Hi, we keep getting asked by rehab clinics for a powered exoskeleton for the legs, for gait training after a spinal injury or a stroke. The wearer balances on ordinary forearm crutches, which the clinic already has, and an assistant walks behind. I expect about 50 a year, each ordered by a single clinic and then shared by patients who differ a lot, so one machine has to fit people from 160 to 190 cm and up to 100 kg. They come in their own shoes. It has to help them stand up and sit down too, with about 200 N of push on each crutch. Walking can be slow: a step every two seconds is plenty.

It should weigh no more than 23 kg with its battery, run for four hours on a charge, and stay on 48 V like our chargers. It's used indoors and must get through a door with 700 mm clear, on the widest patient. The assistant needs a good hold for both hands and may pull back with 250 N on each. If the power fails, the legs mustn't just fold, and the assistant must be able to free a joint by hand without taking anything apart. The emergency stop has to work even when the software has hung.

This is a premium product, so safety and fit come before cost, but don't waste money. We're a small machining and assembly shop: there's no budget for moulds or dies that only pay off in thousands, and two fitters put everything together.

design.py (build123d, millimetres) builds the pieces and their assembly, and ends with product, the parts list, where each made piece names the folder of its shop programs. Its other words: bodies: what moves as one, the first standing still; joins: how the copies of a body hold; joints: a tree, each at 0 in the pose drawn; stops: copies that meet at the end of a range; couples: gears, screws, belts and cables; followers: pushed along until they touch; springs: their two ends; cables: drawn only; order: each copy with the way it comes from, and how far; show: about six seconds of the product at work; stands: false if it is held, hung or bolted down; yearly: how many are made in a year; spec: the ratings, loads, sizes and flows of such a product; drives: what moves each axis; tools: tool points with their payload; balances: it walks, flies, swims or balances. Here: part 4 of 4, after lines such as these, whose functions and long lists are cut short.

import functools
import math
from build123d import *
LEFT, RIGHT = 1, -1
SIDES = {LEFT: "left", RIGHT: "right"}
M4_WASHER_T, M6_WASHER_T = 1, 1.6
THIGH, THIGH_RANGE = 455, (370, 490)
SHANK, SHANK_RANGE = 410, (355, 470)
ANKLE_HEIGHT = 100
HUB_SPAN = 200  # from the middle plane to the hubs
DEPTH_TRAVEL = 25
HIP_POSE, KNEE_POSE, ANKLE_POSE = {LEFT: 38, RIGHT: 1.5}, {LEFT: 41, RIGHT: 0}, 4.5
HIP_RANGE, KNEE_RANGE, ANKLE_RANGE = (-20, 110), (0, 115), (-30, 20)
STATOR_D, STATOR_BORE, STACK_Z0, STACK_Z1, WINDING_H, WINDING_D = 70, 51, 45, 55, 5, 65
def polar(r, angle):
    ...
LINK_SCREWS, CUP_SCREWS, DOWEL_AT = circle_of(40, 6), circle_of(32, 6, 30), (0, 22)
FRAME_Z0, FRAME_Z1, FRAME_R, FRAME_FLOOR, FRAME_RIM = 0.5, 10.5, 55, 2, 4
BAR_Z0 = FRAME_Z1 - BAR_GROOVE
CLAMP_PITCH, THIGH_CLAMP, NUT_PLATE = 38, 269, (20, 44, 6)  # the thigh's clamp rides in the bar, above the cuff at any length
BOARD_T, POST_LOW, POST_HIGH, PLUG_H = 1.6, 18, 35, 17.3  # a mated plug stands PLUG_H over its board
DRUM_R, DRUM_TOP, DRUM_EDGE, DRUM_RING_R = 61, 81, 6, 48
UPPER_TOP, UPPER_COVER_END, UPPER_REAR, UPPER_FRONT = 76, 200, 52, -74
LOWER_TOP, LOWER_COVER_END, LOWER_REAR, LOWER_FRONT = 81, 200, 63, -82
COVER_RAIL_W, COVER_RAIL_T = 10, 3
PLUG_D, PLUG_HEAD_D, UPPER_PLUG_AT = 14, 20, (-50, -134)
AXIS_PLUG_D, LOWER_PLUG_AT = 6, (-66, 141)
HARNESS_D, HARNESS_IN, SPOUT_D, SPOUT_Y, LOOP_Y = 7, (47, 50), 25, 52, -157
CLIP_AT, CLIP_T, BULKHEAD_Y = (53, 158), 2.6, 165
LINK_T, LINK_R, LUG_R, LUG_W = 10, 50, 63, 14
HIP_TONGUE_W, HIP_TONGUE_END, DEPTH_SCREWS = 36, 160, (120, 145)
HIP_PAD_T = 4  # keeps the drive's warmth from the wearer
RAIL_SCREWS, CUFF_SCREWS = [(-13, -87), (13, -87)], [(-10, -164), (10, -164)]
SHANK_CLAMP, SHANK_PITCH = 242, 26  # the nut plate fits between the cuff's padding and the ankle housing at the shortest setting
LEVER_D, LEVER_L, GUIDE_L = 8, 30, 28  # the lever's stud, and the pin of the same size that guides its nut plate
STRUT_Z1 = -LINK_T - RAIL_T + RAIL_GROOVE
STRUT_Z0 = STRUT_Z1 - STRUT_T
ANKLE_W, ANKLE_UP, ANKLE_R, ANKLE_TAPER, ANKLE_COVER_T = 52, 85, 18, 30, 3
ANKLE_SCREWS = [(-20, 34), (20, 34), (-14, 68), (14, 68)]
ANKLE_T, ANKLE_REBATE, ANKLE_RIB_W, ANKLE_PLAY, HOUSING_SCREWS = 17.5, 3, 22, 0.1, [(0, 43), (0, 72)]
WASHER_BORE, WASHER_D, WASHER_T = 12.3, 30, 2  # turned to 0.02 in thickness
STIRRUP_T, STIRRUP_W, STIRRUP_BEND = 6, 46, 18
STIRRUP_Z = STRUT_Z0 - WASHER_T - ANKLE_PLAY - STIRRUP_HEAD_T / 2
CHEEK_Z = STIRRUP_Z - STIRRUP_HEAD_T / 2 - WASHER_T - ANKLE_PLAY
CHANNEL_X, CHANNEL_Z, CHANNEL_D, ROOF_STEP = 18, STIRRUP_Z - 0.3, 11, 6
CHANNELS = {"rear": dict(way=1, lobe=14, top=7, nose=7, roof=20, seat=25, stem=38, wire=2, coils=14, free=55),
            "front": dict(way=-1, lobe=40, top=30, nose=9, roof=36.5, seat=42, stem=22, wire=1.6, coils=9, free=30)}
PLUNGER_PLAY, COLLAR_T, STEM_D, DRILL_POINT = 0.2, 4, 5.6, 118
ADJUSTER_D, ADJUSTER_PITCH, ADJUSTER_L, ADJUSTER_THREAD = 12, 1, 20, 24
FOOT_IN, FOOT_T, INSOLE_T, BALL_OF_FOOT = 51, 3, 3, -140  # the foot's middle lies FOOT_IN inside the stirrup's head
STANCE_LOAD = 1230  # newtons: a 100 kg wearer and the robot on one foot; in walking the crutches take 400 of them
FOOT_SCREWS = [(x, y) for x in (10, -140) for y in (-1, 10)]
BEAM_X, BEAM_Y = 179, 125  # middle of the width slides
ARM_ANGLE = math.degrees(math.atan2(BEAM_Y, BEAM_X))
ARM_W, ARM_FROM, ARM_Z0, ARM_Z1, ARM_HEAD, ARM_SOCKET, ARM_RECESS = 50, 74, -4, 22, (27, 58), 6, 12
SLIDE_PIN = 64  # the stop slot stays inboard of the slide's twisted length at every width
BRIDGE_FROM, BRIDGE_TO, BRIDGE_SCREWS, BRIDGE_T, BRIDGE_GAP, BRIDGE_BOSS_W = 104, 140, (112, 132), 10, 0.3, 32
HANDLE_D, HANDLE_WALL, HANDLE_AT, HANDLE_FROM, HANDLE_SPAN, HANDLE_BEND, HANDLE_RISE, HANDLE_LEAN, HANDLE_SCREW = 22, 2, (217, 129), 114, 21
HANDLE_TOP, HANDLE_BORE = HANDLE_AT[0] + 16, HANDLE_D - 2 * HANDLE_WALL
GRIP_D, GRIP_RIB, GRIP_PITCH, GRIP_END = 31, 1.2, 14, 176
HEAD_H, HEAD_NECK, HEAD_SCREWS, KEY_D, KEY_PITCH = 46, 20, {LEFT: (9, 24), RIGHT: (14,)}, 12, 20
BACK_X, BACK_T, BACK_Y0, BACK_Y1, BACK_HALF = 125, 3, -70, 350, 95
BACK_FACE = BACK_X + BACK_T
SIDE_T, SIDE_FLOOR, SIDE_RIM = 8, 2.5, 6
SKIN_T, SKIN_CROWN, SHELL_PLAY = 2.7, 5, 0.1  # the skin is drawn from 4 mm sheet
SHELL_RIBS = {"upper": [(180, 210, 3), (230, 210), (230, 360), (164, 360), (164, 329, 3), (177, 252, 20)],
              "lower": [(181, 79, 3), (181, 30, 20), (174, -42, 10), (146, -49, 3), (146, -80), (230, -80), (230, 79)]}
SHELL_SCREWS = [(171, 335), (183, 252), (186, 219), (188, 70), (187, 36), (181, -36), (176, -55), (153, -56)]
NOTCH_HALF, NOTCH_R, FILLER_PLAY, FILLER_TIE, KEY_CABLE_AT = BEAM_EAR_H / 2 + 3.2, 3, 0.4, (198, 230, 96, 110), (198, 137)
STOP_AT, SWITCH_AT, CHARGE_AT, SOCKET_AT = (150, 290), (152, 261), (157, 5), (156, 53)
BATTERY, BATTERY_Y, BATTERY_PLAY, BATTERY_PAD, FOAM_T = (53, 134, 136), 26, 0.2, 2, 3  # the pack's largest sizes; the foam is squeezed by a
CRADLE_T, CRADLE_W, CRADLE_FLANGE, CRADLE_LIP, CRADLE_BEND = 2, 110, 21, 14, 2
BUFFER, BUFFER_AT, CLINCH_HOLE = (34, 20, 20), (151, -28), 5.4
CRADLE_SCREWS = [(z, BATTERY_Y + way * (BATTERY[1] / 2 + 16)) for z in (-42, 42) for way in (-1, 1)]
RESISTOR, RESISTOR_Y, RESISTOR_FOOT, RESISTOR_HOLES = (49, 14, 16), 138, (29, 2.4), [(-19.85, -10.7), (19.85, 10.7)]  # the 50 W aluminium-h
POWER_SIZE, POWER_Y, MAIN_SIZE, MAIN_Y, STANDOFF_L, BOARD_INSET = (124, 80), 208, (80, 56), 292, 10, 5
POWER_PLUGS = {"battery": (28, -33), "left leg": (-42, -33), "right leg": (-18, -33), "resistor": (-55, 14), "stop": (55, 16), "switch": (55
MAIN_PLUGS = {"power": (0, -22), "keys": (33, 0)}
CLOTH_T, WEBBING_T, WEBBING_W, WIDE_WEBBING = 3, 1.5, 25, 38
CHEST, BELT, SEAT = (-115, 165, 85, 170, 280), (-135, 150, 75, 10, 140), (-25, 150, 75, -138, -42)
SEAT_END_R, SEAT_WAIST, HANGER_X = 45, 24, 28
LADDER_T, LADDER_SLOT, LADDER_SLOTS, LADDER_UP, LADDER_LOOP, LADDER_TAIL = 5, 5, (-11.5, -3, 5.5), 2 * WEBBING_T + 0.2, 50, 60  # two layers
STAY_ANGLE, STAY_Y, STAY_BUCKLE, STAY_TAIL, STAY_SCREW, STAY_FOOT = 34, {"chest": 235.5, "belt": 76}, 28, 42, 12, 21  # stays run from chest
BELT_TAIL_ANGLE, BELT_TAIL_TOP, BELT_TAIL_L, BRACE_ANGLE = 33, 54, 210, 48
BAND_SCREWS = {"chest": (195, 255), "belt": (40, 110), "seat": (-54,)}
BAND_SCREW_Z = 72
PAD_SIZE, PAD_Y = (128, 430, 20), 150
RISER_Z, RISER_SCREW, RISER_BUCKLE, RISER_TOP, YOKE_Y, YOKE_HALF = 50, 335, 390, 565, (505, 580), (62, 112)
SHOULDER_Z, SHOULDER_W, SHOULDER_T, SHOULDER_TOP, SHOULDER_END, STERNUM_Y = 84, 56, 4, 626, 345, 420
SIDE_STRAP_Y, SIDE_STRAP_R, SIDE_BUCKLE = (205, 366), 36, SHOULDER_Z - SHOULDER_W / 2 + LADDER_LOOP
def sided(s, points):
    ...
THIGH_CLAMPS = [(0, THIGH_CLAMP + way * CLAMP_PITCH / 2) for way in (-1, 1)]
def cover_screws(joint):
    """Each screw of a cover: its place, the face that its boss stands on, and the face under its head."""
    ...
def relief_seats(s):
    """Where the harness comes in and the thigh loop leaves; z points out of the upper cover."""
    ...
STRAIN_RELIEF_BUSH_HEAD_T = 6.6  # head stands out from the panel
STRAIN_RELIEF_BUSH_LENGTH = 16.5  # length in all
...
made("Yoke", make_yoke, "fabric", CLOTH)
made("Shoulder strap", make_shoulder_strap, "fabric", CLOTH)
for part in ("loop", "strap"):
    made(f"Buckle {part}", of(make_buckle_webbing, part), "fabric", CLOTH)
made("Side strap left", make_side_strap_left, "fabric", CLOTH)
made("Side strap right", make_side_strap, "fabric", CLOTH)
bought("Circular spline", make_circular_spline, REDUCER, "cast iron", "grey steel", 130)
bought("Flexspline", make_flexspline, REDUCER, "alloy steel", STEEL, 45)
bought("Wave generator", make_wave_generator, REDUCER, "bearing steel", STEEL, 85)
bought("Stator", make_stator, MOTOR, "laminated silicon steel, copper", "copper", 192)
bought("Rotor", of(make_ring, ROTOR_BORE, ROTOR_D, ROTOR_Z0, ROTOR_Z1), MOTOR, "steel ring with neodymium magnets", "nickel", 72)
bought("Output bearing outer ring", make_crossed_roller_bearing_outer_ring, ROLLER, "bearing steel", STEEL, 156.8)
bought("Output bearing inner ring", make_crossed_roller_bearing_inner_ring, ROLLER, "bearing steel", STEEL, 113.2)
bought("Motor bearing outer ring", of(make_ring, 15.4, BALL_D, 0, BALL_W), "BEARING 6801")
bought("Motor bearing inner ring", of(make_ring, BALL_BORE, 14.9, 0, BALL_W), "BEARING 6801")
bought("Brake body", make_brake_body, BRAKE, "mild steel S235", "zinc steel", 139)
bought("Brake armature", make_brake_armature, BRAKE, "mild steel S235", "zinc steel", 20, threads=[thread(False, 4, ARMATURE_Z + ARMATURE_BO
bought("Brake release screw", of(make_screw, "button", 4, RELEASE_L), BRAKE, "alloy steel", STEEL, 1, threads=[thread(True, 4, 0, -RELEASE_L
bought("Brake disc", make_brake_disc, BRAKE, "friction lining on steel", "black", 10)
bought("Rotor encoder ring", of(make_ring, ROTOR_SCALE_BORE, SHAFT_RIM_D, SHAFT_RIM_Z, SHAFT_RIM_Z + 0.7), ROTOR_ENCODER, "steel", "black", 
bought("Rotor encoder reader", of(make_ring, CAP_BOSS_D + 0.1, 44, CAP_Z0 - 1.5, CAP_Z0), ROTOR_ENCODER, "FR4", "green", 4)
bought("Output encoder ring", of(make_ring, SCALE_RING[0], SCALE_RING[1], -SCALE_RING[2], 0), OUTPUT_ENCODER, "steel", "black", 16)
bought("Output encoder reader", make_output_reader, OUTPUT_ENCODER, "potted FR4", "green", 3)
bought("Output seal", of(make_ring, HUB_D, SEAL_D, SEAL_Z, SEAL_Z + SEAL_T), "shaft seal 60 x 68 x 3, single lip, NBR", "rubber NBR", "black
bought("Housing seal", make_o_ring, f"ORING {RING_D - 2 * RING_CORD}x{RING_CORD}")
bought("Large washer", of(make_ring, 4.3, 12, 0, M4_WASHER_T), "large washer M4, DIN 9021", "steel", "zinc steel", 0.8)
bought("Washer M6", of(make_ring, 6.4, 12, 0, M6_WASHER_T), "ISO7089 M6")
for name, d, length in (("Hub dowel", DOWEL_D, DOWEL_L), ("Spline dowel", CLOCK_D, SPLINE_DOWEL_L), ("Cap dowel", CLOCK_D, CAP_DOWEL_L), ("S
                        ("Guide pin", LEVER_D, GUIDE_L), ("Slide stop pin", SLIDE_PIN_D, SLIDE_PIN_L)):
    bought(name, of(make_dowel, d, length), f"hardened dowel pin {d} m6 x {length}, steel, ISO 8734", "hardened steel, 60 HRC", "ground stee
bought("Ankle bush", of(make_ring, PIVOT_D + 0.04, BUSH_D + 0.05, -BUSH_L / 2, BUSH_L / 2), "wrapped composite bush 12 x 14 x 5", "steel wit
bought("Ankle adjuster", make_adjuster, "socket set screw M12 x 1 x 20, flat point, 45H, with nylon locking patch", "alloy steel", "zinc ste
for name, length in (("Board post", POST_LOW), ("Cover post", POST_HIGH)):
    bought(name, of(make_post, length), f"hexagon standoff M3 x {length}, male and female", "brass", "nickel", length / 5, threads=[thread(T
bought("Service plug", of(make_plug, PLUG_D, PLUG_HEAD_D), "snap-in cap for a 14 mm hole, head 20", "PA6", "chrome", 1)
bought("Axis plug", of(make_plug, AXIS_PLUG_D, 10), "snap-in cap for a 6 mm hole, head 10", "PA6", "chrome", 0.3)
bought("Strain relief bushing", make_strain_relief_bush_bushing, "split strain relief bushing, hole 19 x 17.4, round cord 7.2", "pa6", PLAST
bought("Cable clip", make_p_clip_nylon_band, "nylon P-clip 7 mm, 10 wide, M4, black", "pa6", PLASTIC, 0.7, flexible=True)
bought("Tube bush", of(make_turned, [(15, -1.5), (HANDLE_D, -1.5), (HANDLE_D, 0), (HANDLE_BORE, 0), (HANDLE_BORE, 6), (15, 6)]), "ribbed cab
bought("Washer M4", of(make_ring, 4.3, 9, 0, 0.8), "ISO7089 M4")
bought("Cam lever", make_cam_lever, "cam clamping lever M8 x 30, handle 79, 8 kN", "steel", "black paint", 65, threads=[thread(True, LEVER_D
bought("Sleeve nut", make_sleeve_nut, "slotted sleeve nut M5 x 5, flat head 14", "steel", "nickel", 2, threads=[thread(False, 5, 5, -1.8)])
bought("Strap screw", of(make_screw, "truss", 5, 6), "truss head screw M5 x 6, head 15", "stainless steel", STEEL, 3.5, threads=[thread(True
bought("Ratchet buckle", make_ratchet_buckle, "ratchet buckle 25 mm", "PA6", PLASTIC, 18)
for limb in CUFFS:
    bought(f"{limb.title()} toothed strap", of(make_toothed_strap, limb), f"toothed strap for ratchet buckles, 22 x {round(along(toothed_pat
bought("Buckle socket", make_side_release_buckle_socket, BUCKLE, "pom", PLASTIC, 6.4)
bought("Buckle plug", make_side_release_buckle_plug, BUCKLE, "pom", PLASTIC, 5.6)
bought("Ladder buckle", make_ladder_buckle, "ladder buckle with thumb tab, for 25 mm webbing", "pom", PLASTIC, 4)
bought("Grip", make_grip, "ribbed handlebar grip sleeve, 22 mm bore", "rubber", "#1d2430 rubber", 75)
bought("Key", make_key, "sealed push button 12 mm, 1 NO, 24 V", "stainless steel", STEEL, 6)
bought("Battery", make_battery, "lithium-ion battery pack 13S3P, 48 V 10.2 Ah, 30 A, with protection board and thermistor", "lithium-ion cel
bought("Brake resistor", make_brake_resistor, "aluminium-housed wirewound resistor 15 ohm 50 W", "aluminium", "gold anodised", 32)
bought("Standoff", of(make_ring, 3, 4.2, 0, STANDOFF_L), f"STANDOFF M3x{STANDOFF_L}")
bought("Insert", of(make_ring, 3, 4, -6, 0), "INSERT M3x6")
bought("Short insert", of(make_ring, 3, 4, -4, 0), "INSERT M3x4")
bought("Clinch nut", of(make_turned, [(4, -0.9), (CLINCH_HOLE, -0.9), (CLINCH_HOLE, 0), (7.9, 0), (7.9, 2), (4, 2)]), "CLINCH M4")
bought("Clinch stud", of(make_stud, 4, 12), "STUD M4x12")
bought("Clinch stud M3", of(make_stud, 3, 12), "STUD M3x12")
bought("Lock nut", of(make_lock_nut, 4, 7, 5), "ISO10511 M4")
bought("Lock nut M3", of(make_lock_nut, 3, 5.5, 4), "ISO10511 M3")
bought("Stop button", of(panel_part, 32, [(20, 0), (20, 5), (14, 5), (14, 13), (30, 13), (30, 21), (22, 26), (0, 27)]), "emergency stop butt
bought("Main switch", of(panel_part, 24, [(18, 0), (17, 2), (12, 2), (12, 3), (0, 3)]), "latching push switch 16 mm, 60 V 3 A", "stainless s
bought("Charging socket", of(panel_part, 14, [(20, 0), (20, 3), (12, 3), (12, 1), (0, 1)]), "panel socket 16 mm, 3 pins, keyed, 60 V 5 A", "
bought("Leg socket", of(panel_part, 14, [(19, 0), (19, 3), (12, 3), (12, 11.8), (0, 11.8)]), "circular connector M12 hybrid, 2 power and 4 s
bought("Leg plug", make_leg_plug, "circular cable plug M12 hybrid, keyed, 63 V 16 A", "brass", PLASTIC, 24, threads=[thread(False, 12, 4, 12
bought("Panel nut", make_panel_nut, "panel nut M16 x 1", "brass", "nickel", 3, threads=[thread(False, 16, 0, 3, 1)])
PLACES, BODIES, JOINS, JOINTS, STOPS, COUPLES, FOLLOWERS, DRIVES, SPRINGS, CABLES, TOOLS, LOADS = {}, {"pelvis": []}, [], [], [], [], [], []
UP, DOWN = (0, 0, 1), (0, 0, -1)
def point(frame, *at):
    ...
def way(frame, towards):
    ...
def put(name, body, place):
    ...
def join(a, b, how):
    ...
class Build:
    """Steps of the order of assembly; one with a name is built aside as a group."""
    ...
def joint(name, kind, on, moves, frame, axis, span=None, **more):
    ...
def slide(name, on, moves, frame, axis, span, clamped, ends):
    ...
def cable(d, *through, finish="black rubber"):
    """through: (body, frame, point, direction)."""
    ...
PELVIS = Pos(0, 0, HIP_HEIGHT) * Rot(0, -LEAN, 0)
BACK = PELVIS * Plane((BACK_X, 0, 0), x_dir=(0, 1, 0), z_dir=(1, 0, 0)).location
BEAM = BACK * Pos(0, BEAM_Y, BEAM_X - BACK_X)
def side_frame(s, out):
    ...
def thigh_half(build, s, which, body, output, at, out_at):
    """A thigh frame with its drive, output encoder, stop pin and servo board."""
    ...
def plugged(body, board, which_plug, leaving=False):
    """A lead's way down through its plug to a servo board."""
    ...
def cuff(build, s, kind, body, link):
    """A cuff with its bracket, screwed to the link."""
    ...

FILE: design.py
def link_on_hub(name, body, at, group):
    """Starts a group with a link and its encoder ring."""
    link = group.first(put(name, body, at))
    join(group.add("Output encoder ring", body, at, UP, 10), link, "glue")
    return link


def leg(s):
    """A leg from the hip link to the foot, built aside."""
    side = SIDES[s]
    carrier, upper, lower, shank, strut, foot = (f"{side} {b}" for b in ("hip link", "upper thigh", "lower thigh", "shank", "strut", "foot"))
    hip_at = side_frame(s, HUB_SPAN)
    upper_at = hip_at * Rot(0, 0, -s * HIP_POSE[s])
    lower_at = upper_at * Pos(0, -THIGH)
    shank_at = lower_at * Rot(0, 0, s * KNEE_POSE[s])
    strut_at = shank_at * Pos(0, -SHANK)
    foot_at = strut_at * Rot(0, 0, -s * ANKLE_POSE) * Pos(0, 0, STIRRUP_Z)
    whole, knee, hip, calf, ankle, sole = (Build(f"{side} {g}") for g in ("leg", "knee half", "hip link set", "shank set", "ankle set", "foot set"))

    upper_frame, hip_board = thigh_half(whole, s, "hip", upper, carrier, upper_at, hip_at)
    lower_frame, knee_board = thigh_half(knee, s, "knee", lower, shank, lower_at, shank_at)
    whole.take(knee, upper_at, (0, -1, 0), 140)
    bar = f"Thigh bar-{len(PLACES['Thigh bar'])}"
    whole.fit([put("Washer M6", lower, lower_at * Pos(*p, FRAME_Z0 - M6_WASHER_T)) for p in THIGH_CLAMPS], lower_at, DOWN, 10)
    clamps = whole.screws("button", 6, 20, lower, lower_at, THIGH_CLAMPS, FRAME_Z0 - M6_WASHER_T, under=True)
    for which, body, at, plugs in (("hip", upper, upper_at, [("Axis plug", 0, 0, DRUM_TOP), ("Service plug", *UPPER_PLUG_AT, UPPER_TOP)]),
                                   ("knee", lower, lower_at, [("Service plug", 0, 0, LOWER_TOP), ("Axis plug", *LOWER_PLUG_AT, LOWER_TOP)])):
        cover = whole.add(f"{'Upper' if which == 'hip' else 'Lower'} cover {side}", body, at, UP, 90)
        for p, seat, face in cover_screws(which):
            whole.screws("button", 3, next(n for n in (12, 16, 25) if n >= face - seat + COVER_RAIL_T), body, at, sided(s, [p]), face)
        for name, x, y, z in plugs:
            join(whole.add(name, body, at * Pos(s * x, y, z), UP, 8), cover, "snap")
        for seat in relief_seats(s) * (which == "hip"):  # the leads go through the cover with their plugs on, and the bushings close round them afterwards
            join(whole.add("Strain relief bushing", body, at * seat.location, UP, 15), cover, "snap")
    hip_link = link_on_hub(f"Hip link {side}", carrier, hip_at * Rot(0, 0, s * ARM_ANGLE), hip)
    whole.take(hip, hip_at, DOWN, 20)
    whole.screws("sunk", 5, 18, carrier, hip_at, LINK_SCREWS, -LINK_T, under=True)
    join(whole.add("Hip pad", carrier, hip_at * Pos(0, 0, -LINK_T - HIP_PAD_T), DOWN, 10), hip_link, "glue")

    stirrup = sole.first(put(f"Stirrup {side}", foot, foot_at))
    join(sole.add("Ankle bush", foot, foot_at, UP, 10), stirrup, "press")

    def layer(level, t):
        return foot_at * Plane((0, level + t * (s == RIGHT) - ANKLE_HEIGHT, -FOOT_IN), x_dir=(s, 0, 0), z_dir=(0, s, 0)).location
    tread = layer(0, FOOT_T)
    plate = sole.fit(put(f"Foot plate {side}", foot, tread), foot_at, (0, -1, 0), 15)
    sole.screws("sunk", 4, 8, foot, tread, FOOT_SCREWS, FOOT_T * (s == RIGHT), under=s == LEFT)
    filler = sole.fit(put("Filler sole", foot, layer(FOOT_T, STIRRUP_T)), foot_at, (0, 1, 0), 10)
    join(filler, plate, "glue")
    join(sole.fit(put("Insole", foot, layer(FOOT_T + STIRRUP_T, INSOLE_T)), foot_at, (0, 1, 0), 15), filler, "glue")
    LOADS.append({"on": plate, "newtons": STANCE_LOAD, "way": way(foot_at, (0, 1, 0)), "at": point(tread, BALL_OF_FOOT, 0, 0)})

    post = ankle.first(put("Shank strut", strut, strut_at))
    ankle.add("Thrust washer", strut, strut_at * Pos(0, 0, STRUT_Z0 - WASHER_T), DOWN, 10)
    ankle.take(sole, strut_at, DOWN, 20)
    ankle.add("Thrust washer", strut, strut_at * Pos(0, 0, CHEEK_Z), DOWN, 10)
    housing = ankle.add("Ankle housing" + " right" * (s == RIGHT), strut, strut_at, DOWN, 20)
    ankle.add("Ankle pivot", strut, strut_at, DOWN, 30)
    ankle.screws("sunk", 6, 25, strut, strut_at, HOUSING_SCREWS, STRUT_Z1)
    ankle.add("Ankle cover", strut, strut_at * Pos(0, 0, STRUT_Z1), UP, 10)
    ankle.screws("button", 4, 8, strut, strut_at, ANKLE_SCREWS, STRUT_Z1 + ANKLE_COVER_T)
    ankle.screws("button", 6, 12, strut, strut_at, [(0, 0)], STRUT_Z1 + ANKLE_COVER_T)
    channels = {}
    for (end, c), piece in zip(CHANNELS.items(), ("Ankle plunger", "Stance plunger")):  # the adjusters go in last, and load the springs
        name, channel, shoulder = f"{side} {end} plunger", strut_at * Pos(s * c["way"] * CHANNEL_X, 0, CHANNEL_Z) * Rot(-90, 0, 0), c["seat"] + COLLAR_T
        tip = shoulder + spring_fitted(end)
        plunger = ankle.add(piece, name, channel, UP, ANKLE_UP)
        spring = ankle.add(f"Ankle spring {end}", strut, channel * Pos(0, 0, shoulder), UP, ANKLE_UP - shoulder + 2)
        channels[end] = name, channel, plunger, ankle.add("Ankle adjuster", strut, channel * Pos(0, 0, tip), UP, ADJUSTER_L)
        SPRINGS.append({"copy": spring, "from": [name, point(channel, 0, 0, shoulder)], "to": [strut, point(channel, 0, 0, tip)]})

    link_on_hub(f"Knee link {side}", shank, shank_at, calf)
    rail = calf.add("Shank rail", shank, shank_at, DOWN, 20)
    calf.screws("button", 6, 20, shank, shank_at, RAIL_SCREWS, 0)
    calf.take(ankle, shank_at, (0, -1, 0), 130)
    guide = calf.add("Guide pin", shank, shank_at * Pos(*GUIDE_AT, -LINK_T - GUIDE_L), UP, 30)
    join(guide, rail, "press")
    calf.add("Nut plate", shank, shank_at * Pos(0, -SHANK_CLAMP, STRUT_Z0 - NUT_PLATE[2]), DOWN, 15)
    lever = calf.add("Cam lever", shank, shank_at * Pos(*LEVER_AT, -LINK_T), UP, 35)
    whole.take(calf, shank_at, DOWN, 20)
    whole.screws("sunk", 5, 18, shank, shank_at, LINK_SCREWS, -LINK_T, under=True)
    cuff(whole, s, "thigh", lower, lower_at)
    cuff(whole, s, "shank", shank, shank_at)

    joint(f"{side} hip", "hinge", carrier, upper, hip_at, (0, 0, -s), [a - HIP_POSE[s] for a in HIP_RANGE])
    joint(f"{side} hip rotor", "hinge", upper, f"{side} hip rotor", upper_at * Pos(0, 0, STACK_Z0), (0, 0, s))
    slide(f"{side} thigh length", upper, lower, lower_at * Pos(0, THIGH_CLAMP, BAR_Z0), (0, -1, 0), [v - THIGH for v in THIGH_RANGE], [bar, upper_frame], [[upper_frame, clamps[1]], [upper_frame, clamps[0]]])
    joint(f"{side} knee", "hinge", lower, shank, lower_at, (0, 0, s), [a - KNEE_POSE[s] for a in KNEE_RANGE])
    joint(f"{side} knee rotor", "hinge", lower, f"{side} knee rotor", lower_at * Pos(0, 0, STACK_Z0), (0, 0, s))
    slide(f"{side} shank length", shank, strut, shank_at * Pos(0, -SHANK_CLAMP, STRUT_Z1), (0, -1, 0), [v - SHANK for v in SHANK_RANGE], [post, rail], [[post, lever], [post, guide]])
    span = [a - ANKLE_POSE for a in ANKLE_RANGE]
    joint(f"{side} ankle", "hinge", strut, foot, foot_at, (0, 0, -s), span)
    for at, (end, (name, channel, plunger, adjuster)) in zip(span, channels.items()):
        STOPS.append({"joint": f"{side} ankle", "at": at, "between": [stirrup, plunger]})  # the plunger is then hard against its adjuster
        joint(name, "slide", strut, name, channel * Pos(0, 0, CHANNELS[end]["seat"]), UP, (0, plunger_lift(end)))
        STOPS.extend({"joint": name, "at": lift, "between": [plunger, seat]} for lift, seat in ((0, housing), (plunger_lift(end), adjuster)))
        FOLLOWERS.append({"joint": name, "between": [plunger, stirrup], "toward": -1})

    rear, front = ("bus 1", "bus 2")[::s]  # the knee's board lies the other way round
    x, z = HARNESS_IN
    round_motor = [(upper, upper_at, (s * (x + 1) * u, (x + 1) * v, z), (s * v, -u, 0)) for u, v in (polar(1, a) for a in (0, -25, -50))]
    harness_in, loop_out = (upper_at * seat.location for seat in relief_seats(s))
    head, tail = STRAIN_RELIEF_BUSH_HEAD_T, STRAIN_RELIEF_BUSH_HEAD_T - STRAIN_RELIEF_BUSH_LENGTH
    # Both hang with the slack that the hip's whole range and the longest settings take up.
    cable(HARNESS_D, ("pelvis", side_frame(s, BACK_HALF), (s * SOCKET_AT[0], SOCKET_AT[1], 38), UP), (f"{side} arm", hip_at, (s * 152, 22, -36), (-0.1 * s, -1, 0.15)),
          (f"{side} arm", hip_at, (s * 146, -8, -4), (-0.1 * s, 0, 1)), (f"{side} arm", hip_at, (s * 142, 26, 30), (0, 1, 0.25)), (f"{side} arm", hip_at, (s * 112, 86, z - 4), (-s, 0.35, 0.1)),
          (upper, harness_in, (0, 0, head + 2), DOWN), (upper, harness_in, (0, 0, tail - 6), DOWN), *round_motor, (upper, upper_at, (s * 15, -55, 59), (-0.5 * s, -1, 0)), *plugged(upper, hip_board, rear))
    x, y = CLIP_AT
    z = FRAME_Z1 + HARNESS_D / 2 + P_CLIP_NYLON_T
    cable(HARNESS_D, *plugged(upper, hip_board, front, leaving=True), (upper, upper_at, (-s * 10, -82, 59), (0, -1, 0)), (upper, upper_at, (-s * 4, -132, 48), (0.2 * s, -1, -0.4)),
          (upper, upper_at, (s * 12, LOOP_Y + 2, 39), (s, -0.4, 0)), (upper, loop_out, (0, 0, tail - 1), UP), (upper, loop_out, (0, 0, head + 1), UP),
          (upper, upper_at, (s * 63, LOOP_Y - 27, 64), (0.15 * s, -1, -0.25)), (upper, upper_at, (s * 80, LOOP_Y - 52, 22), (0.05 * s, -0.45, -1)),
          (lower, lower_at, (s * (x + 3), LOWER_COVER_END + 4, z - 5), (-0.4 * s, -1, 0.2)),
          (lower, lower_at, (s * x, y + 8, z), (0, -1, 0)), (lower, lower_at, (s * x, y - 6, z), (0, -1, 0)), (lower, lower_at, (s * 44, 126, 30), (-0.3 * s, -0.8, 1)),
          (lower, lower_at, (s * 18, 86, 60), (-0.5 * s, -1, 0.1)), *plugged(lower, knee_board, front))
    return whole, hip_link


def back_unit(build):
    """Plates, beam, battery, boards and switches."""
    clear, nuts, standoffs = back_plate_holes()
    plate = build.first(put("Back plate", "pelvis", BACK))
    for name, points, z, side in (("Standoff", standoffs, 0, DOWN), ("Clinch stud", CRADLE_SCREWS, 0, DOWN), ("Clinch stud M3", RESISTOR_STUDS, 0, DOWN), ("Clinch nut", nuts, BACK_T, UP)):
        for clinched in build.fit([put(name, "pelvis", BACK * Pos(x, y, z)) for x, y in points], BACK, side, 15):
            join(clinched, plate, "press")
    power, main = (BACK * Pos(0, y, STANDOFF_L) for y in (POWER_Y, MAIN_Y))
    build.add("Power board", "pelvis", power, UP, 10)
    build.add("Main board", "pelvis", main, UP, 10)
    build.screws("button", 3, 6, "pelvis", BACK, standoffs, STANDOFF_L + BOARD_T)
    resistor = BACK * Pos(0, RESISTOR_Y, BACK_T)
    build.add("Brake resistor", "pelvis", resistor, UP, 15)
    build.fit([put("Lock nut M3", "pelvis", resistor * Pos(x, y, RESISTOR_FOOT[1])) for x, y in RESISTOR_HOLES], BACK, UP, 10)
    ends = {end: BACK * Pos(0, BATTERY_Y + way_up * (BATTERY[1] / 2 - 1 - CRADLE_LIP / 2), BACK_T) for end, way_up in (("upper", 1), ("lower", -1))}
    for at in ends.values():
        join(build.add("Battery pad", "pelvis", at, UP, 10), plate, "glue")
    build.add("Battery", "pelvis", BACK * Pos(0, BATTERY_Y, BACK_T + BATTERY_PAD), UP, 20)
    for end, at in ends.items():
        half = Build(f"{end} cradle set")
        cradle = half.first(put("Battery cradle", "pelvis", side_frame(LEFT, 0) * Pos(BACK_FACE, BATTERY_Y) * Rot(180 * (end == "lower"), 0, 0)))
        join(half.add("Battery pad", "pelvis", at * Pos(0, 0, 2 * BATTERY_PAD + BATTERY[0] - FOAM_T), DOWN, 10), cradle, "glue")
        build.take(half, BACK, UP, 70)
    build.fit([put("Lock nut", "pelvis", BACK * Pos(x, y, BACK_T + CRADLE_T)) for x, y in CRADLE_SCREWS], BACK, UP, 10)
    for s, side in SIDES.items():
        at, wall = side_frame(s, BACK_HALF - SIDE_T), Build(f"{side} wall")
        side_plate = wall.first(put(f"Side plate {side}", "pelvis", at))
        join(wall.add("Battery buffer", "pelvis", at * Pos(s * BUFFER_AT[0], BUFFER_AT[1], -BUFFER[2]), DOWN, 10), side_plate, "glue")
        for name, (x, y) in [("Leg socket", SOCKET_AT)] + [("Stop button", STOP_AT), ("Main switch", SWITCH_AT), ("Charging socket", CHARGE_AT)] * (s == RIGHT):
            wall.add(name, "pelvis", at * Pos(s * x, y, SIDE_T), UP, 40)
            wall.add("Panel nut", "pelvis", at * Pos(s * x, y, SIDE_T - SIDE_FLOOR - 3), DOWN, 35)
        build.take(wall, at, UP, 40)
    build.screws("button", 4, 10, "pelvis", BACK, clear, 0, under=True)
    beam = build.add("Pelvic beam", "pelvis", BEAM, UP, 60)
    build.screws("cap", 4, 25, "pelvis", BEAM, BEAM_BOLTS, BEAM_Z1)

    def plug(board, plugs, name, leaving=False):
        return "pelvis", board, (*plugs[name], BOARD_T + 4), UP if leaving else DOWN

    def panel(s, at, deep, heading=DOWN):
        return "pelvis", side_frame(s, BACK_HALF), (s * at[0], at[1], -deep), heading
    top = BATTERY_Y + BATTERY[1] / 2
    cable(6, ("pelvis", BACK, (61, top, 24), (0, 1, 0)), ("pelvis", BACK, (44, 140, 30), (-0.5, 1, 0.1)), plug(power, POWER_PLUGS, "battery"), finish="red plastic")
    cable(3, panel(RIGHT, CHARGE_AT, 14), ("pelvis", BACK, (74, 26, 14), (0, 1, -0.3)), ("pelvis", BACK, (74, 100, 12), (0, 1, 0)), ("pelvis", BACK, (66, 165, 26), (-0.3, 1, 0.3)), plug(power, POWER_PLUGS, "charger"), finish="red plastic")
    for s, side in SIDES.items():
        past_beam = (-58, 140, 28) if s == LEFT else (30, 122, 30)
        cable(6, panel(s, SOCKET_AT, 14), ("pelvis", BACK, (-s * 73, 85, 28), (0, 1, 0)), ("pelvis", BACK, past_beam, (s, 1 + s * 0.6, 0)), plug(power, POWER_PLUGS, f"{side} leg"))
    for way_out in (-1, 1):
        cable(1.5, ("pelvis", resistor, (way_out * (RESISTOR[0] / 2 + 10), 0, RESISTOR[2] / 2), (way_out, 0, 0)), ("pelvis", BACK, (-8 + way_out * 42, 158, 12), (-0.5 - 0.5 * way_out, 0.4, 0)),
              ("pelvis", BACK, (-67 - way_out, 176, 14 + way_out), (0, 1, 0.2)), ("pelvis", power, (POWER_PLUGS["resistor"][0] - 5, POWER_PLUGS["resistor"][1] - 8, 22), (0.5, 1, 0)), plug(power, POWER_PLUGS, "resistor"), finish="white plastic")
    cable(3, panel(RIGHT, STOP_AT, 32), ("pelvis", BACK, (50, 255, 34), (0, -1, 0)), plug(power, POWER_PLUGS, "stop"), finish="yellow plastic")
    cable(3, panel(RIGHT, SWITCH_AT, 24), ("pelvis", BACK, (60, 222, 33), (-0.3, -1, 0)), plug(power, POWER_PLUGS, "switch"))
    cable(3, plug(power, POWER_PLUGS, "main", True), plug(main, MAIN_PLUGS, "power"), finish="grey plastic")
    return beam, main


def pelvis_side(build, s, beam, main):
    """Width slide, bridge, handle, arm and leg of one side."""
    side = SIDES[s]
    arm_body, bar_at, hip_at = f"{side} arm", BEAM * Rot(0, 0, 180 * (s == LEFT)), side_frame(s, HUB_SPAN)
    pin = build.add("Slide stop pin", "pelvis", bar_at * Pos(SLIDE_PIN, 0, BEAM_Z0), UP, 30)
    join(pin, beam, "press")
    bar = build.add("Width slide", arm_body, bar_at, UP, 40)
    bridge = build.add(f"Handle bridge {side}", "pelvis", BEAM, UP, 20)
    build.screws("cap", 5, 30, "pelvis", BEAM, sided(-s, BRIDGE_BOLTS), BRIDGE_SEAT + BRIDGE_T)
    arm = build.add(f"Pelvic arm {side}", arm_body, hip_at, UP, 20)
    build.screws("cap", 6, 25, arm_body, hip_at, sided(s, ARM_SCREWS), ARM_Z1 - 7)
    for seat, d in ARM_EDGE_SEATS:
        (x, y, z), (u, v, _) = seat.origin, seat.z_dir
        build.screws("cap" if d == 5 else "button", d, 8, arm_body, hip_at * Plane((s * x, y, z), z_dir=(s * u, v, 0)).location, [(0, 0)], 0)
    slide(f"{side} width", "pelvis", arm_body, bar_at * Pos(SLIDE_PIN, 0), (1, 0, 0), WIDTH_TRAVEL, [bar, bridge], [[bar, pin]] * 2)

    depth_at = hip_at * Rot(0, 0, 90 - s * (90 - ARM_ANGLE))
    clamps, first_joint = [(r, 0) for r in DEPTH_SCREWS], len(JOINTS)
    whole, link = leg(s)
    build.take(whole, depth_at, (-1, 0, 0), 100)
    build.fit([put("Washer M6", f"{side} hip link", depth_at * Pos(*p, ARM_Z1 - ARM_RECESS)) for p in clamps], hip_at, UP, 15)
    screws = build.screws("cap", 6, 20, f"{side} hip link", depth_at, clamps, ARM_Z1 - ARM_RECESS + M6_WASHER_T)
    slide(f"{side} depth", arm_body, f"{side} hip link", depth_at * Pos(DEPTH_SCREWS[0], 0), (-1, 0, 0), (0, DEPTH_TRAVEL), [link, arm], [[arm, screws[1]], [arm, screws[0]]])
    JOINTS.insert(first_joint, JOINTS.pop())
    build.add("Leg plug", "pelvis", side_frame(s, BACK_HALF) * Pos(s * SOCKET_AT[0], SOCKET_AT[1]), UP, 12)

    at = PELVIS * Pos(HANDLE_AT[0], 0, HANDLE_AT[1]) * Rot(0, -HANDLE_LEAN, 0) * Plane(x_dir=(0, -s, 0), z_dir=(-s, 0, 0), origin=(0, 0, 0)).location
    head_at, horn = at * Plane((HANDLE_SPAN, GRIP_END, 0), x_dir=(1, 0, 0), z_dir=(0, 1, 0)).location, Build(f"{side} handle")
    tube = horn.first(put(f"Handle {side}", "pelvis", at))
    grip = put("Grip", "pelvis", at)
    horn.steps.append({"put": [grip], "along": tube})
    join(grip, tube, "glue")
    head = horn.add("Handle head" if s == LEFT else "Key head", "pelvis", head_at, UP, 40)
    for z in HEAD_SCREWS[s]:
        join(horn.add("Short insert", "pelvis", head_at * Plane.YZ.location * Pos(0, z, GRIP_D / 2), UP, 8), head, "press")
        horn.screws("button", 3, 8, "pelvis", head_at * Plane.YZ.location, [(0, z)], GRIP_D / 2)
    if s == RIGHT:
        for key in horn.fit([put("Key", "pelvis", head_at * Pos(k * KEY_PITCH / 2, 0, HEAD_H + 6)) for k in (-1, 1)], head_at, UP, 20):
            join(key, head, "glue")  # sold with a nut that no spanner reaches here, so bedded in adhesive sealant
        join(horn.add("Tube bush", "pelvis", at * Plane.YZ.offset(HANDLE_FROM).location, DOWN, 10), tube, "press")
        for y, colour in ((-2.5, "grey"), (2.5, "black")):  # signal and common of the far key
            cable(1.5, ("pelvis", head_at, (4 - KEY_PITCH / 2, y, HEAD_H - 8), (0.3, 0, -1)), ("pelvis", head_at, (KEY_PITCH / 2 - 5, y, HEAD_H - 8), (0.3, 0, 1)), finish=f"{colour} plastic")
        run = handle_path()
        cable(3, ("pelvis", head_at, (KEY_PITCH / 2 - 4, 0, HEAD_H - 8), (-0.3, 0, -1)), *[("pelvis", at, tuple(run @ k), tuple(-(run % k))) for k in (0.9, 0.5, 0.43, 0.36, 0.29, 0.22, 0.15)],
              ("pelvis", BEAM, (HANDLE_SCREW, BRIDGE_BORE[0] + 4.5, BRIDGE_BORE[1]), (-1, 0, 0)), ("pelvis", BEAM, (HANDLE_FROM, BRIDGE_BORE[0] + 4, BRIDGE_BORE[1] - 3), (-1, 0, -0.4)),
              *[("pelvis", side_frame(RIGHT, out), (-KEY_CABLE_AT[0] + 0.3, KEY_CABLE_AT[1], 0), DOWN) for out in (BACK_HALF + 1, BACK_HALF - SIDE_T - 1)],
              ("pelvis", BEAM, (62, 50, 10), (-0.3, 1, -0.2)), ("pelvis", BACK, (40, 262, 46), (0, 1, -0.3)), ("pelvis", main, (*MAIN_PLUGS["keys"], BOARD_T + 4), DOWN))
    build.take(horn, at, (1, 0, 0), 40)
    join(tube, bridge, "glue")  # retaining compound carries the torque without play; the cross screw clocks and secures it
    build.screws("cap", 4, 35, "pelvis", BEAM, [(-s * HANDLE_SCREW, BRIDGE_BORE[0])], HANDLE_TOP - BEAM_X)


def close_back(build):
    at, lid = side_frame(LEFT, 0), Build("shell set")
    shell = lid.first(put("Back shell", "pelvis", at))
    for which in SHELL_RIBS:
        frame = lid.add(f"Shell frame {which}", "pelvis", at, (-1, 0, 0), 80)
        join(frame, shell, "glue")
        for s in SIDES:
            face = side_frame(s, BACK_HALF - SIDE_T - SHELL_PLAY)
            for insert in lid.fit([put("Insert", "pelvis", face * Pos(x, y)) for x, y in sided(s, shell_screws(which))], face, UP, 8):
                join(insert, frame, "press")
    join(lid.add("Shell filler", "pelvis", at, (-1, 0, 0), 80), shell, "glue")
    build.take(lid, at, (1, 0, 0), 100)
    for s in SIDES:
        build.screws("button", 3, 14, "pelvis", side_frame(s, BACK_HALF), sided(s, SHELL_SCREWS), 0)

def harness(build):
    """Corset, seat strap and shoulder straps."""
    # Chest band, belt and shoulder straps part at the front buckles, and are pulled to fit there. Risers and side straps run through ladder buckles,
    # which take the shoulder straps 90 lower or 30 higher.
    def facing(x, y, z, normal):
        return PELVIS * Plane((x, y, z), x_dir=(0, normal[0], 0) if normal[0] else (-normal[1], 0, 0), z_dir=normal).location

    def buckle(cloths, at):
        halves = build.fit([put(f"Buckle {part}", "pelvis", at * Pos(BUCKLE_AT[0], 0, BUCKLE_AT[1])) for part in ("socket", "plug")], at, UP, 10)
        webbings = [build.wrap(f"Buckle {part}", "pelvis", at * Rot(90, 0, 0), "threaded") for part in ("loop", "strap")]
        for webbing, cloth in zip(webbings, cloths):
            join(webbing, cloth, "sew")
        join(webbings[0], halves[0], "sew")  # the loop is sewn shut round the socket's bar

    def ladder(at, loop="Ladder loop"):
        """A ladder buckle on its loop, which is sewn shut round the end bar."""
        adjuster = build.add("Ladder buckle", "pelvis", at * Pos(0, 0, LADDER_UP), UP, 10)
        webbing = build.wrap(loop, "pelvis", at * Rot(90, 0, 0), "threaded")
        join(webbing, adjuster, "sew")
        return webbing

    def on_belt(s, angle, z):
        (half, r), (x, y) = BELT[1:3], polar(1, -s * angle)
        return PELVIS * Plane((BACK_X - r + r * x, r * y - s * (half - r), z), x_dir=(-s * y, s * x, 0), z_dir=(x, y, 0)).location

    def screw_down(points, t, length):
        build.fit([put("Large washer", "pelvis", BACK * Pos(x, y, -t - M4_WASHER_T)) for x, y in points], BACK, DOWN, 10)
        build.screws("button", 4, length, "pelvis", BACK, points, -t - M4_WASHER_T, under=True)
    bands = {}
    for (key, size), name in zip(TRUNK_BANDS.items(), ("Chest band", "Pelvic belt", "Seat strap")):
        bands[key] = build.wrap(name, "pelvis", PELVIS * Pos(0, 0, (size[3] + size[4]) / 2))
        screw_down([(s * BAND_SCREW_Z, y) for s in SIDES for y in BAND_SCREWS[key]], CLOTH_T, 10)
        for z in (size[3] + 27, size[4] - 27) * (size is not SEAT):
            buckle([bands[key]] * 2, facing(size[0], 0, z, (-1, 0, 0)))
    join(build.add("Belt tail", "pelvis", on_belt(RIGHT, BELT_TAIL_ANGLE, BELT_TAIL_TOP - BELT_TAIL_L / 2), UP, 5), bands["belt"], "sew")
    risers = []
    for s in SIDES:
        at = BACK * Pos(s * RISER_Z, RISER_BUCKLE, -LADDER_UP) * Rot(0, 0, 90)
        ladder(at, "Riser loop")
        risers.append(build.wrap("Riser strap", "pelvis", at * Rot(90, 0, 0), "threaded"))
    screw_down([(s * RISER_Z, RISER_SCREW) for s in SIDES], LADDER_UP, 10)
    pad = build.add("Back pad", "pelvis", BACK * Pos(0, PAD_Y, -CLOTH_T - PAD_SIZE[2]), DOWN, 20)
    yoke = build.add("Yoke", "pelvis", BACK * Pos(0, 0, YOKE_X - BACK_X), DOWN, 10)
    across = build.add("Hanger strap", "pelvis", BACK * Pos(0, RISER_TOP - WIDE_WEBBING / 2, WEBBING_T - LADDER_UP) * Rot(0, 0, 90), UP, 5)
    shoulders = []
    for band in bands.values():
        join(pad, band, "glue")
    for s, riser in zip(SIDES, risers):
        hanger = build.add("Hanger strap", "pelvis", facing(HANGER_X, -s * BELT[1], (BELT[3] + SEAT[4]) / 2, (0, -s, 0)), UP, 5)
        strap = build.wrap("Shoulder strap", "pelvis", side_frame(LEFT, s * SHOULDER_Z))
        shoulders.append(strap)
        loop = ladder(PELVIS * Plane((CHEST[0], -s * SIDE_BUCKLE, SIDE_STRAP_Y[1]), x_dir=(0, -s, 0), z_dir=(-1, 0, 0)).location)
        under_arm = build.wrap(f"Side strap {SIDES[s]}", "pelvis", PELVIS, "threaded")
        brace = build.wrap("Hanger strap", "pelvis", on_belt(s, BRACE_ANGLE, (BELT[4] + CHEST[3]) / 2) * Pos(-5, 0), "threaded")
        for a, b in ((hanger, bands["belt"]), (hanger, bands["seat"]), (brace, bands["belt"]), (brace, bands["chest"]), (riser, yoke), (strap, yoke), (under_arm, bands["chest"]), (loop, strap), (across, riser)):
            join(a, b, "sew")
        for band, cloth in (("chest", under_arm), ("belt", bands["belt"])):
            ((x, y), _, screw), (cos, sin), wall = stay_layout(band), polar(1, STAY_ANGLE), side_frame(s, BACK_HALF + WEBBING_T)
            at = PELVIS * Plane((x, -s * y, STAY_Y[band]), x_dir=(cos, s * sin, 0), z_dir=(sin, -s * cos, 0)).location
            join(ladder(at), cloth, "sew")
            build.wrap(f"{band.title()} stay", "pelvis", at * Rot(90, 0, 0), "threaded")
            build.add("Large washer", "pelvis", wall * Pos(s * screw[0], screw[1]), UP, 10)
            build.screws("button", 4, 10, "pelvis", wall, sided(s, [screw]), M4_WASHER_T)
    buckle(shoulders[::-1], facing(CHEST[0], 0, STERNUM_Y, (-1, 0, 0)))


ORDER = Build()
BEAM_COPY, MAIN_AT = back_unit(ORDER)
for SIDE in SIDES:
    pelvis_side(ORDER, SIDE, BEAM_COPY, MAIN_AT)
close_back(ORDER)
harness(ORDER)


def copies(name):
    piece = MAKERS[name]()
    return [place * piece for place in PLACES[name]]


if __name__ == "__main__":
    assembly = Compound(children=[
        *copies("Back plate"),  # Back plate
        *copies("Standoff"),  # Standoff
        *copies("Clinch stud"),  # Clinch stud
        *copies("Clinch stud M3"),  # Clinch stud M3
        *copies("Clinch nut"),  # Clinch nut
        *copies("Power board"),  # Power board
        *copies("Main board"),  # Main board
        *copies("Button screw M3x6"),  # Button screw M3x6
        *copies("Brake resistor"),  # Brake resistor
        *copies("Lock nut M3"),  # Lock nut M3
        *copies("Battery pad"),  # Battery pad
        *copies("Battery"),  # Battery
        *copies("Battery cradle"),  # Battery cradle
        *copies("Lock nut"),  # Lock nut
        *copies("Side plate left"),  # Side plate left
        *copies("Battery buffer"),  # Battery buffer
        *copies("Leg socket"),  # Leg socket
        *copies("Panel nut"),  # Panel nut
        *copies("Side plate right"),  # Side plate right
        *copies("Stop button"),  # Stop button
        *copies("Main switch"),  # Main switch
        *copies("Charging socket"),  # Charging socket
        *copies("Button screw M4x10"),  # Button screw M4x10
        *copies("Pelvic beam"),  # Pelvic beam
        *copies("Cap screw M4x25"),  # Cap screw M4x25
        *copies("Slide stop pin"),  # Slide stop pin
        *copies("Width slide"),  # Width slide
        *copies("Handle bridge left"),  # Handle bridge left
        *copies("Cap screw M5x30"),  # Cap screw M5x30
        *copies("Pelvic arm left"),  # Pelvic arm left
        *copies("Cap screw M6x25"),  # Cap screw M6x25
        *copies("Cap screw M5x8"),  # Cap screw M5x8
        *copies("Upper thigh frame"),  # Upper thigh frame
        *copies("Output seal"),  # Output seal
        *copies("Gear housing"),  # Gear housing
        *copies("Output bearing outer ring"),  # Output bearing outer ring
        *copies("Output bearing inner ring"),  # Output bearing inner ring
        *copies("Output hub"),  # Output hub
        *copies("Hub dowel"),  # Hub dowel
        *copies("Bearing clamp"),  # Bearing clamp
        *copies("Flexspline"),  # Flexspline
        *copies("Cap screw M5x16"),  # Cap screw M5x16
        *copies("Housing seal"),  # Housing seal
        *copies("Spline dowel"),  # Spline dowel
        *copies("Circular spline"),  # Circular spline
        *copies("Motor housing"),  # Motor housing
        *copies("Stator"),  # Stator
        *copies("Cap dowel"),  # Cap dowel
        *copies("Motor bearing outer ring"),  # Motor bearing outer ring
        *copies("Motor bearing inner ring"),  # Motor bearing inner ring
        *copies("Rotor shaft"),  # Rotor shaft
        *copies("Rotor"),  # Rotor
        *copies("Rotor encoder ring"),  # Rotor encoder ring
        *copies("Motor cap"),  # Motor cap
        *copies("Rotor encoder reader"),  # Rotor encoder reader
        *copies("Wave generator"),  # Wave generator
        *copies("Large washer"),  # Large washer
        *copies("Button screw M4x8"),  # Button screw M4x8
        *copies("Cap screw M3x40"),  # Cap screw M3x40
        *copies("Brake body"),  # Brake body
        *copies("Brake disc"),  # Brake disc
        *copies("Brake armature"),  # Brake armature
        *copies("Brake release screw"),  # Brake release screw
        *copies("Cap screw M3x12"),  # Cap screw M3x12
        *copies("Countersunk screw M4x12"),  # Countersunk screw M4x12
        *copies("Output encoder reader"),  # Output encoder reader
        *copies("Stop pin"),  # Stop pin
        *copies("Board post"),  # Board post
        *copies("Servo board"),  # Servo board
        *copies("Cover post"),  # Cover post
        *copies("Cover rail upper"),  # Cover rail upper
        *copies("Button screw M3x8"),  # Button screw M3x8
        *copies("Lower thigh frame"),  # Lower thigh frame
        *copies("Thigh bar"),  # Thigh bar
        *copies("Countersunk screw M6x16"),  # Countersunk screw M6x16
        *copies("Cable clip"),  # Cable clip
        *copies("Washer M4"),  # Washer M4
        *copies("Cover rail lower"),  # Cover rail lower
        *copies("Washer M6"),  # Washer M6
        *copies("Button screw M6x20"),  # Button screw M6x20
        *copies("Upper cover left"),  # Upper cover left
        *copies("Button screw M3x25"),  # Button screw M3x25
        *copies("Button screw M3x16"),  # Button screw M3x16
        *copies("Button screw M3x12"),  # Button screw M3x12
        *copies("Axis plug"),  # Axis plug
        *copies("Service plug"),  # Service plug
        *copies("Strain relief bushing"),  # Strain relief bushing
        *copies("Lower cover left"),  # Lower cover left
        *copies("Hip link left"),  # Hip link left
        *copies("Output encoder ring"),  # Output encoder ring
        *copies("Countersunk screw M5x18"),  # Countersunk screw M5x18
        *copies("Hip pad"),  # Hip pad
        *copies("Stirrup left"),  # Stirrup left
        *copies("Ankle bush"),  # Ankle bush
        *copies("Foot plate left"),  # Foot plate left
        *copies("Countersunk screw M4x8"),  # Countersunk screw M4x8
        *copies("Insole"),  # Insole
        *copies("Filler sole"),  # Filler sole
        *copies("Shank strut"),  # Shank strut
        *copies("Thrust washer"),  # Thrust washer
        *copies("Ankle housing"),  # Ankle housing
        *copies("Ankle pivot"),  # Ankle pivot
        *copies("Countersunk screw M6x25"),  # Countersunk screw M6x25
        *copies("Ankle cover"),  # Ankle cover
        *copies("Button screw M6x12"),  # Button screw M6x12
        *copies("Ankle plunger"),  # Ankle plunger
        *copies("Ankle spring rear"),  # Ankle spring rear
        *copies("Ankle adjuster"),  # Ankle adjuster
        *copies("Stance plunger"),  # Stance plunger
        *copies("Ankle spring front"),  # Ankle spring front
        *copies("Knee link left"),  # Knee link left
        *copies("Shank rail"),  # Shank rail
        *copies("Guide pin"),  # Guide pin
        *copies("Nut plate"),  # Nut plate
        *copies("Cam lever"),  # Cam lever
        *copies("Bracket shim"),  # Bracket shim
        *copies("Thigh cuff bracket"),  # Thigh cuff bracket
        *copies("Button screw M5x16"),  # Button screw M5x16
        *copies("Cuff spacer"),  # Cuff spacer
        *copies("Thigh cuff shell"),  # Thigh cuff shell
        *copies("Sleeve nut"),  # Sleeve nut
        *copies("Thigh cuff strap"),  # Thigh cuff strap
        *copies("Strap screw"),  # Strap screw
        *copies("Ratchet buckle"),  # Ratchet buckle
        *copies("Thigh toothed strap"),  # Thigh toothed strap
        *copies("Thigh cuff pad"),  # Thigh cuff pad
        *copies("Shank cuff bracket"),  # Shank cuff bracket
        *copies("Button screw M6x25"),  # Button screw M6x25
        *copies("Shank cuff shell"),  # Shank cuff shell
        *copies("Shank cuff strap"),  # Shank cuff strap
        *copies("Shank toothed strap"),  # Shank toothed strap
        *copies("Strap tail"),  # Strap tail
        *copies("Shank cuff pad"),  # Shank cuff pad
        *copies("Cap screw M6x20"),  # Cap screw M6x20
        *copies("Leg plug"),  # Leg plug
        *copies("Handle left"),  # Handle left
        *copies("Grip"),  # Grip
        *copies("Handle head"),  # Handle head
        *copies("Short insert"),  # Short insert
        *copies("Cap screw M4x35"),  # Cap screw M4x35
        *copies("Handle bridge right"),  # Handle bridge right
        *copies("Pelvic arm right"),  # Pelvic arm right
        *copies("Upper cover right"),  # Upper cover right
        *copies("Lower cover right"),  # Lower cover right
        *copies("Hip link right"),  # Hip link right
        *copies("Stirrup right"),  # Stirrup right
        *copies("Foot plate right"),  # Foot plate right
        *copies("Ankle housing right"),  # Ankle housing right
        *copies("Knee link right"),  # Knee link right
        *copies("Shank cuff bracket right"),  # Shank cuff bracket right
        *copies("Handle right"),  # Handle right
        *copies("Key head"),  # Key head
        *copies("Key"),  # Key
        *copies("Tube bush"),  # Tube bush
        *copies("Back shell"),  # Back shell
        *copies("Shell frame upper"),  # Shell frame upper
        *copies("Insert"),  # Insert
        *copies("Shell frame lower"),  # Shell frame lower
        *copies("Shell filler"),  # Shell filler
        *copies("Button screw M3x14"),  # Button screw M3x14
        *copies("Chest band"),  # Chest band
        *copies("Buckle socket"),  # Buckle socket
        *copies("Buckle plug"),  # Buckle plug
        *copies("Buckle loop"),  # Buckle loop
        *copies("Buckle strap"),  # Buckle strap
        *copies("Ladder buckle"),  # Ladder buckle
        *copies("Pelvic belt"),  # Pelvic belt
        *copies("Belt tail"),  # Belt tail
        *copies("Seat strap"),  # Seat strap
        *copies("Ladder loop"),  # Ladder loop
        *copies("Chest stay"),  # Chest stay
        *copies("Belt stay"),  # Belt stay
        *copies("Riser loop"),  # Riser loop
        *copies("Riser strap"),  # Riser strap
        *copies("Back pad"),  # Back pad
        *copies("Yoke"),  # Yoke
        *copies("Hanger strap"),  # Hanger strap
        *copies("Shoulder strap"),  # Shoulder strap
        *copies("Side strap left"),  # Side strap left
        *copies("Side strap right"),  # Side strap right
    ])


def stride(seconds, **angles):
    move = {}
    for s, side in SIDES.items():
        for name, angle, pose in zip(("hip", "knee", "ankle"), angles[side], (HIP_POSE[s], KNEE_POSE[s], ANKLE_POSE)):
            move[f"{side} {name}"] = angle - pose
    return {"move": move, "seconds": seconds}


product = {
    "name": "Lower-limb rehabilitation exoskeleton",
    "yearly": 50,
    "pieces": PIECES,
    "bodies": BODIES,
    "joins": JOINS,
    "joints": JOINTS,
    "stops": STOPS,
    "couples": COUPLES,
    "followers": FOLLOWERS,
    "drives": DRIVES,
    "springs": SPRINGS,
    "tools": TOOLS,
    # 48 V, 30 A fuse: battery -> power board -> relay K1 -> a 15 A fuse for each leg -> leg socket -> harness -> hip servo board -> thigh loop -> knee servo board.
    # The servo boards hold each leg to 14 A, under its plug's 16 A; both joints of a leg give their peak torque together up to half speed.
    # A chopper on the power board holds the bus under 58 V with the brake resistor (220 W). The precharge is switched by the main board, through a PTC.
    # 48 V, 2 A fuse, behind the main switch and the stop button's second contact: the stop loop, a core of each harness. It is the only supply of the servo boards' 12 V, 5 V and 3.3 V
    # (gate drivers, brake switch, encoders, controller), so the stop takes off all torque and sets all four brakes by itself; its first contact then drops K1 without load.
    # 12 V, 0.5 A: converter on the power board behind the main switch, for the relay's coil and the gate drivers.
    # 5 V, 0.5 A: converter on the power board -> main board (3.3 V there); CAN runs from the main board through the power board and both harnesses.
    # The four servo boards are alike; the second bus plug stays free at the knees. Each motor: three phases, 7.2 A rated and 16 A peak, and its winding's thermistor.
    # Rotor and output encoders: six wires each to the same board, 5 V from its step-down converter (0.4 A of 2 A), and SSI clock and data as RS-422 pairs through a 3.3 V transceiver.
    # Each brake: low-side switch with a 12 V gate driver on that board, pulsed to 24 V.
    # Handle keys: inputs of the main board. Charging socket: through a 5 A fuse and a diode on the power board.
    "cables": CABLES,
    "order": ORDER.steps,
    "balances": True,
    "stands": False,
    "show": [stride(0.8, left=(30, 6, 0), right=(-6, 16, 12)), stride(0.9, left=(6, 3, 6), right=(28, 62, 8)), stride(0.8, left=(-6, 16, 12), right=(30, 6, 0)),
             stride(0.9, left=(28, 62, 8), right=(3, 2, 4.5)), stride(1.3, left=(90, 90, 6), right=(90, 90, 6)), stride(1.3, left=(38, 41, 4.5), right=(1.5, 0, 4.5))],
    "spec": {"grams": 23000,  # with battery
             "volts": 48, "watts": 117, "run_hours": 4,
             # An assistant holds the wearer back; the knee's peak torque acts at both cuffs; a 100 kg wearer and the robot lean on the ball of one foot.
             # The wearer stands up with both arms on the crutches, 200 N each, which leaves the knees under their peak.
             "loads": [{"on": f"Handle {side}-1", "newtons": 250, "way": [1, 0, 0]} for side in SIDES.values()] + LOADS},
}
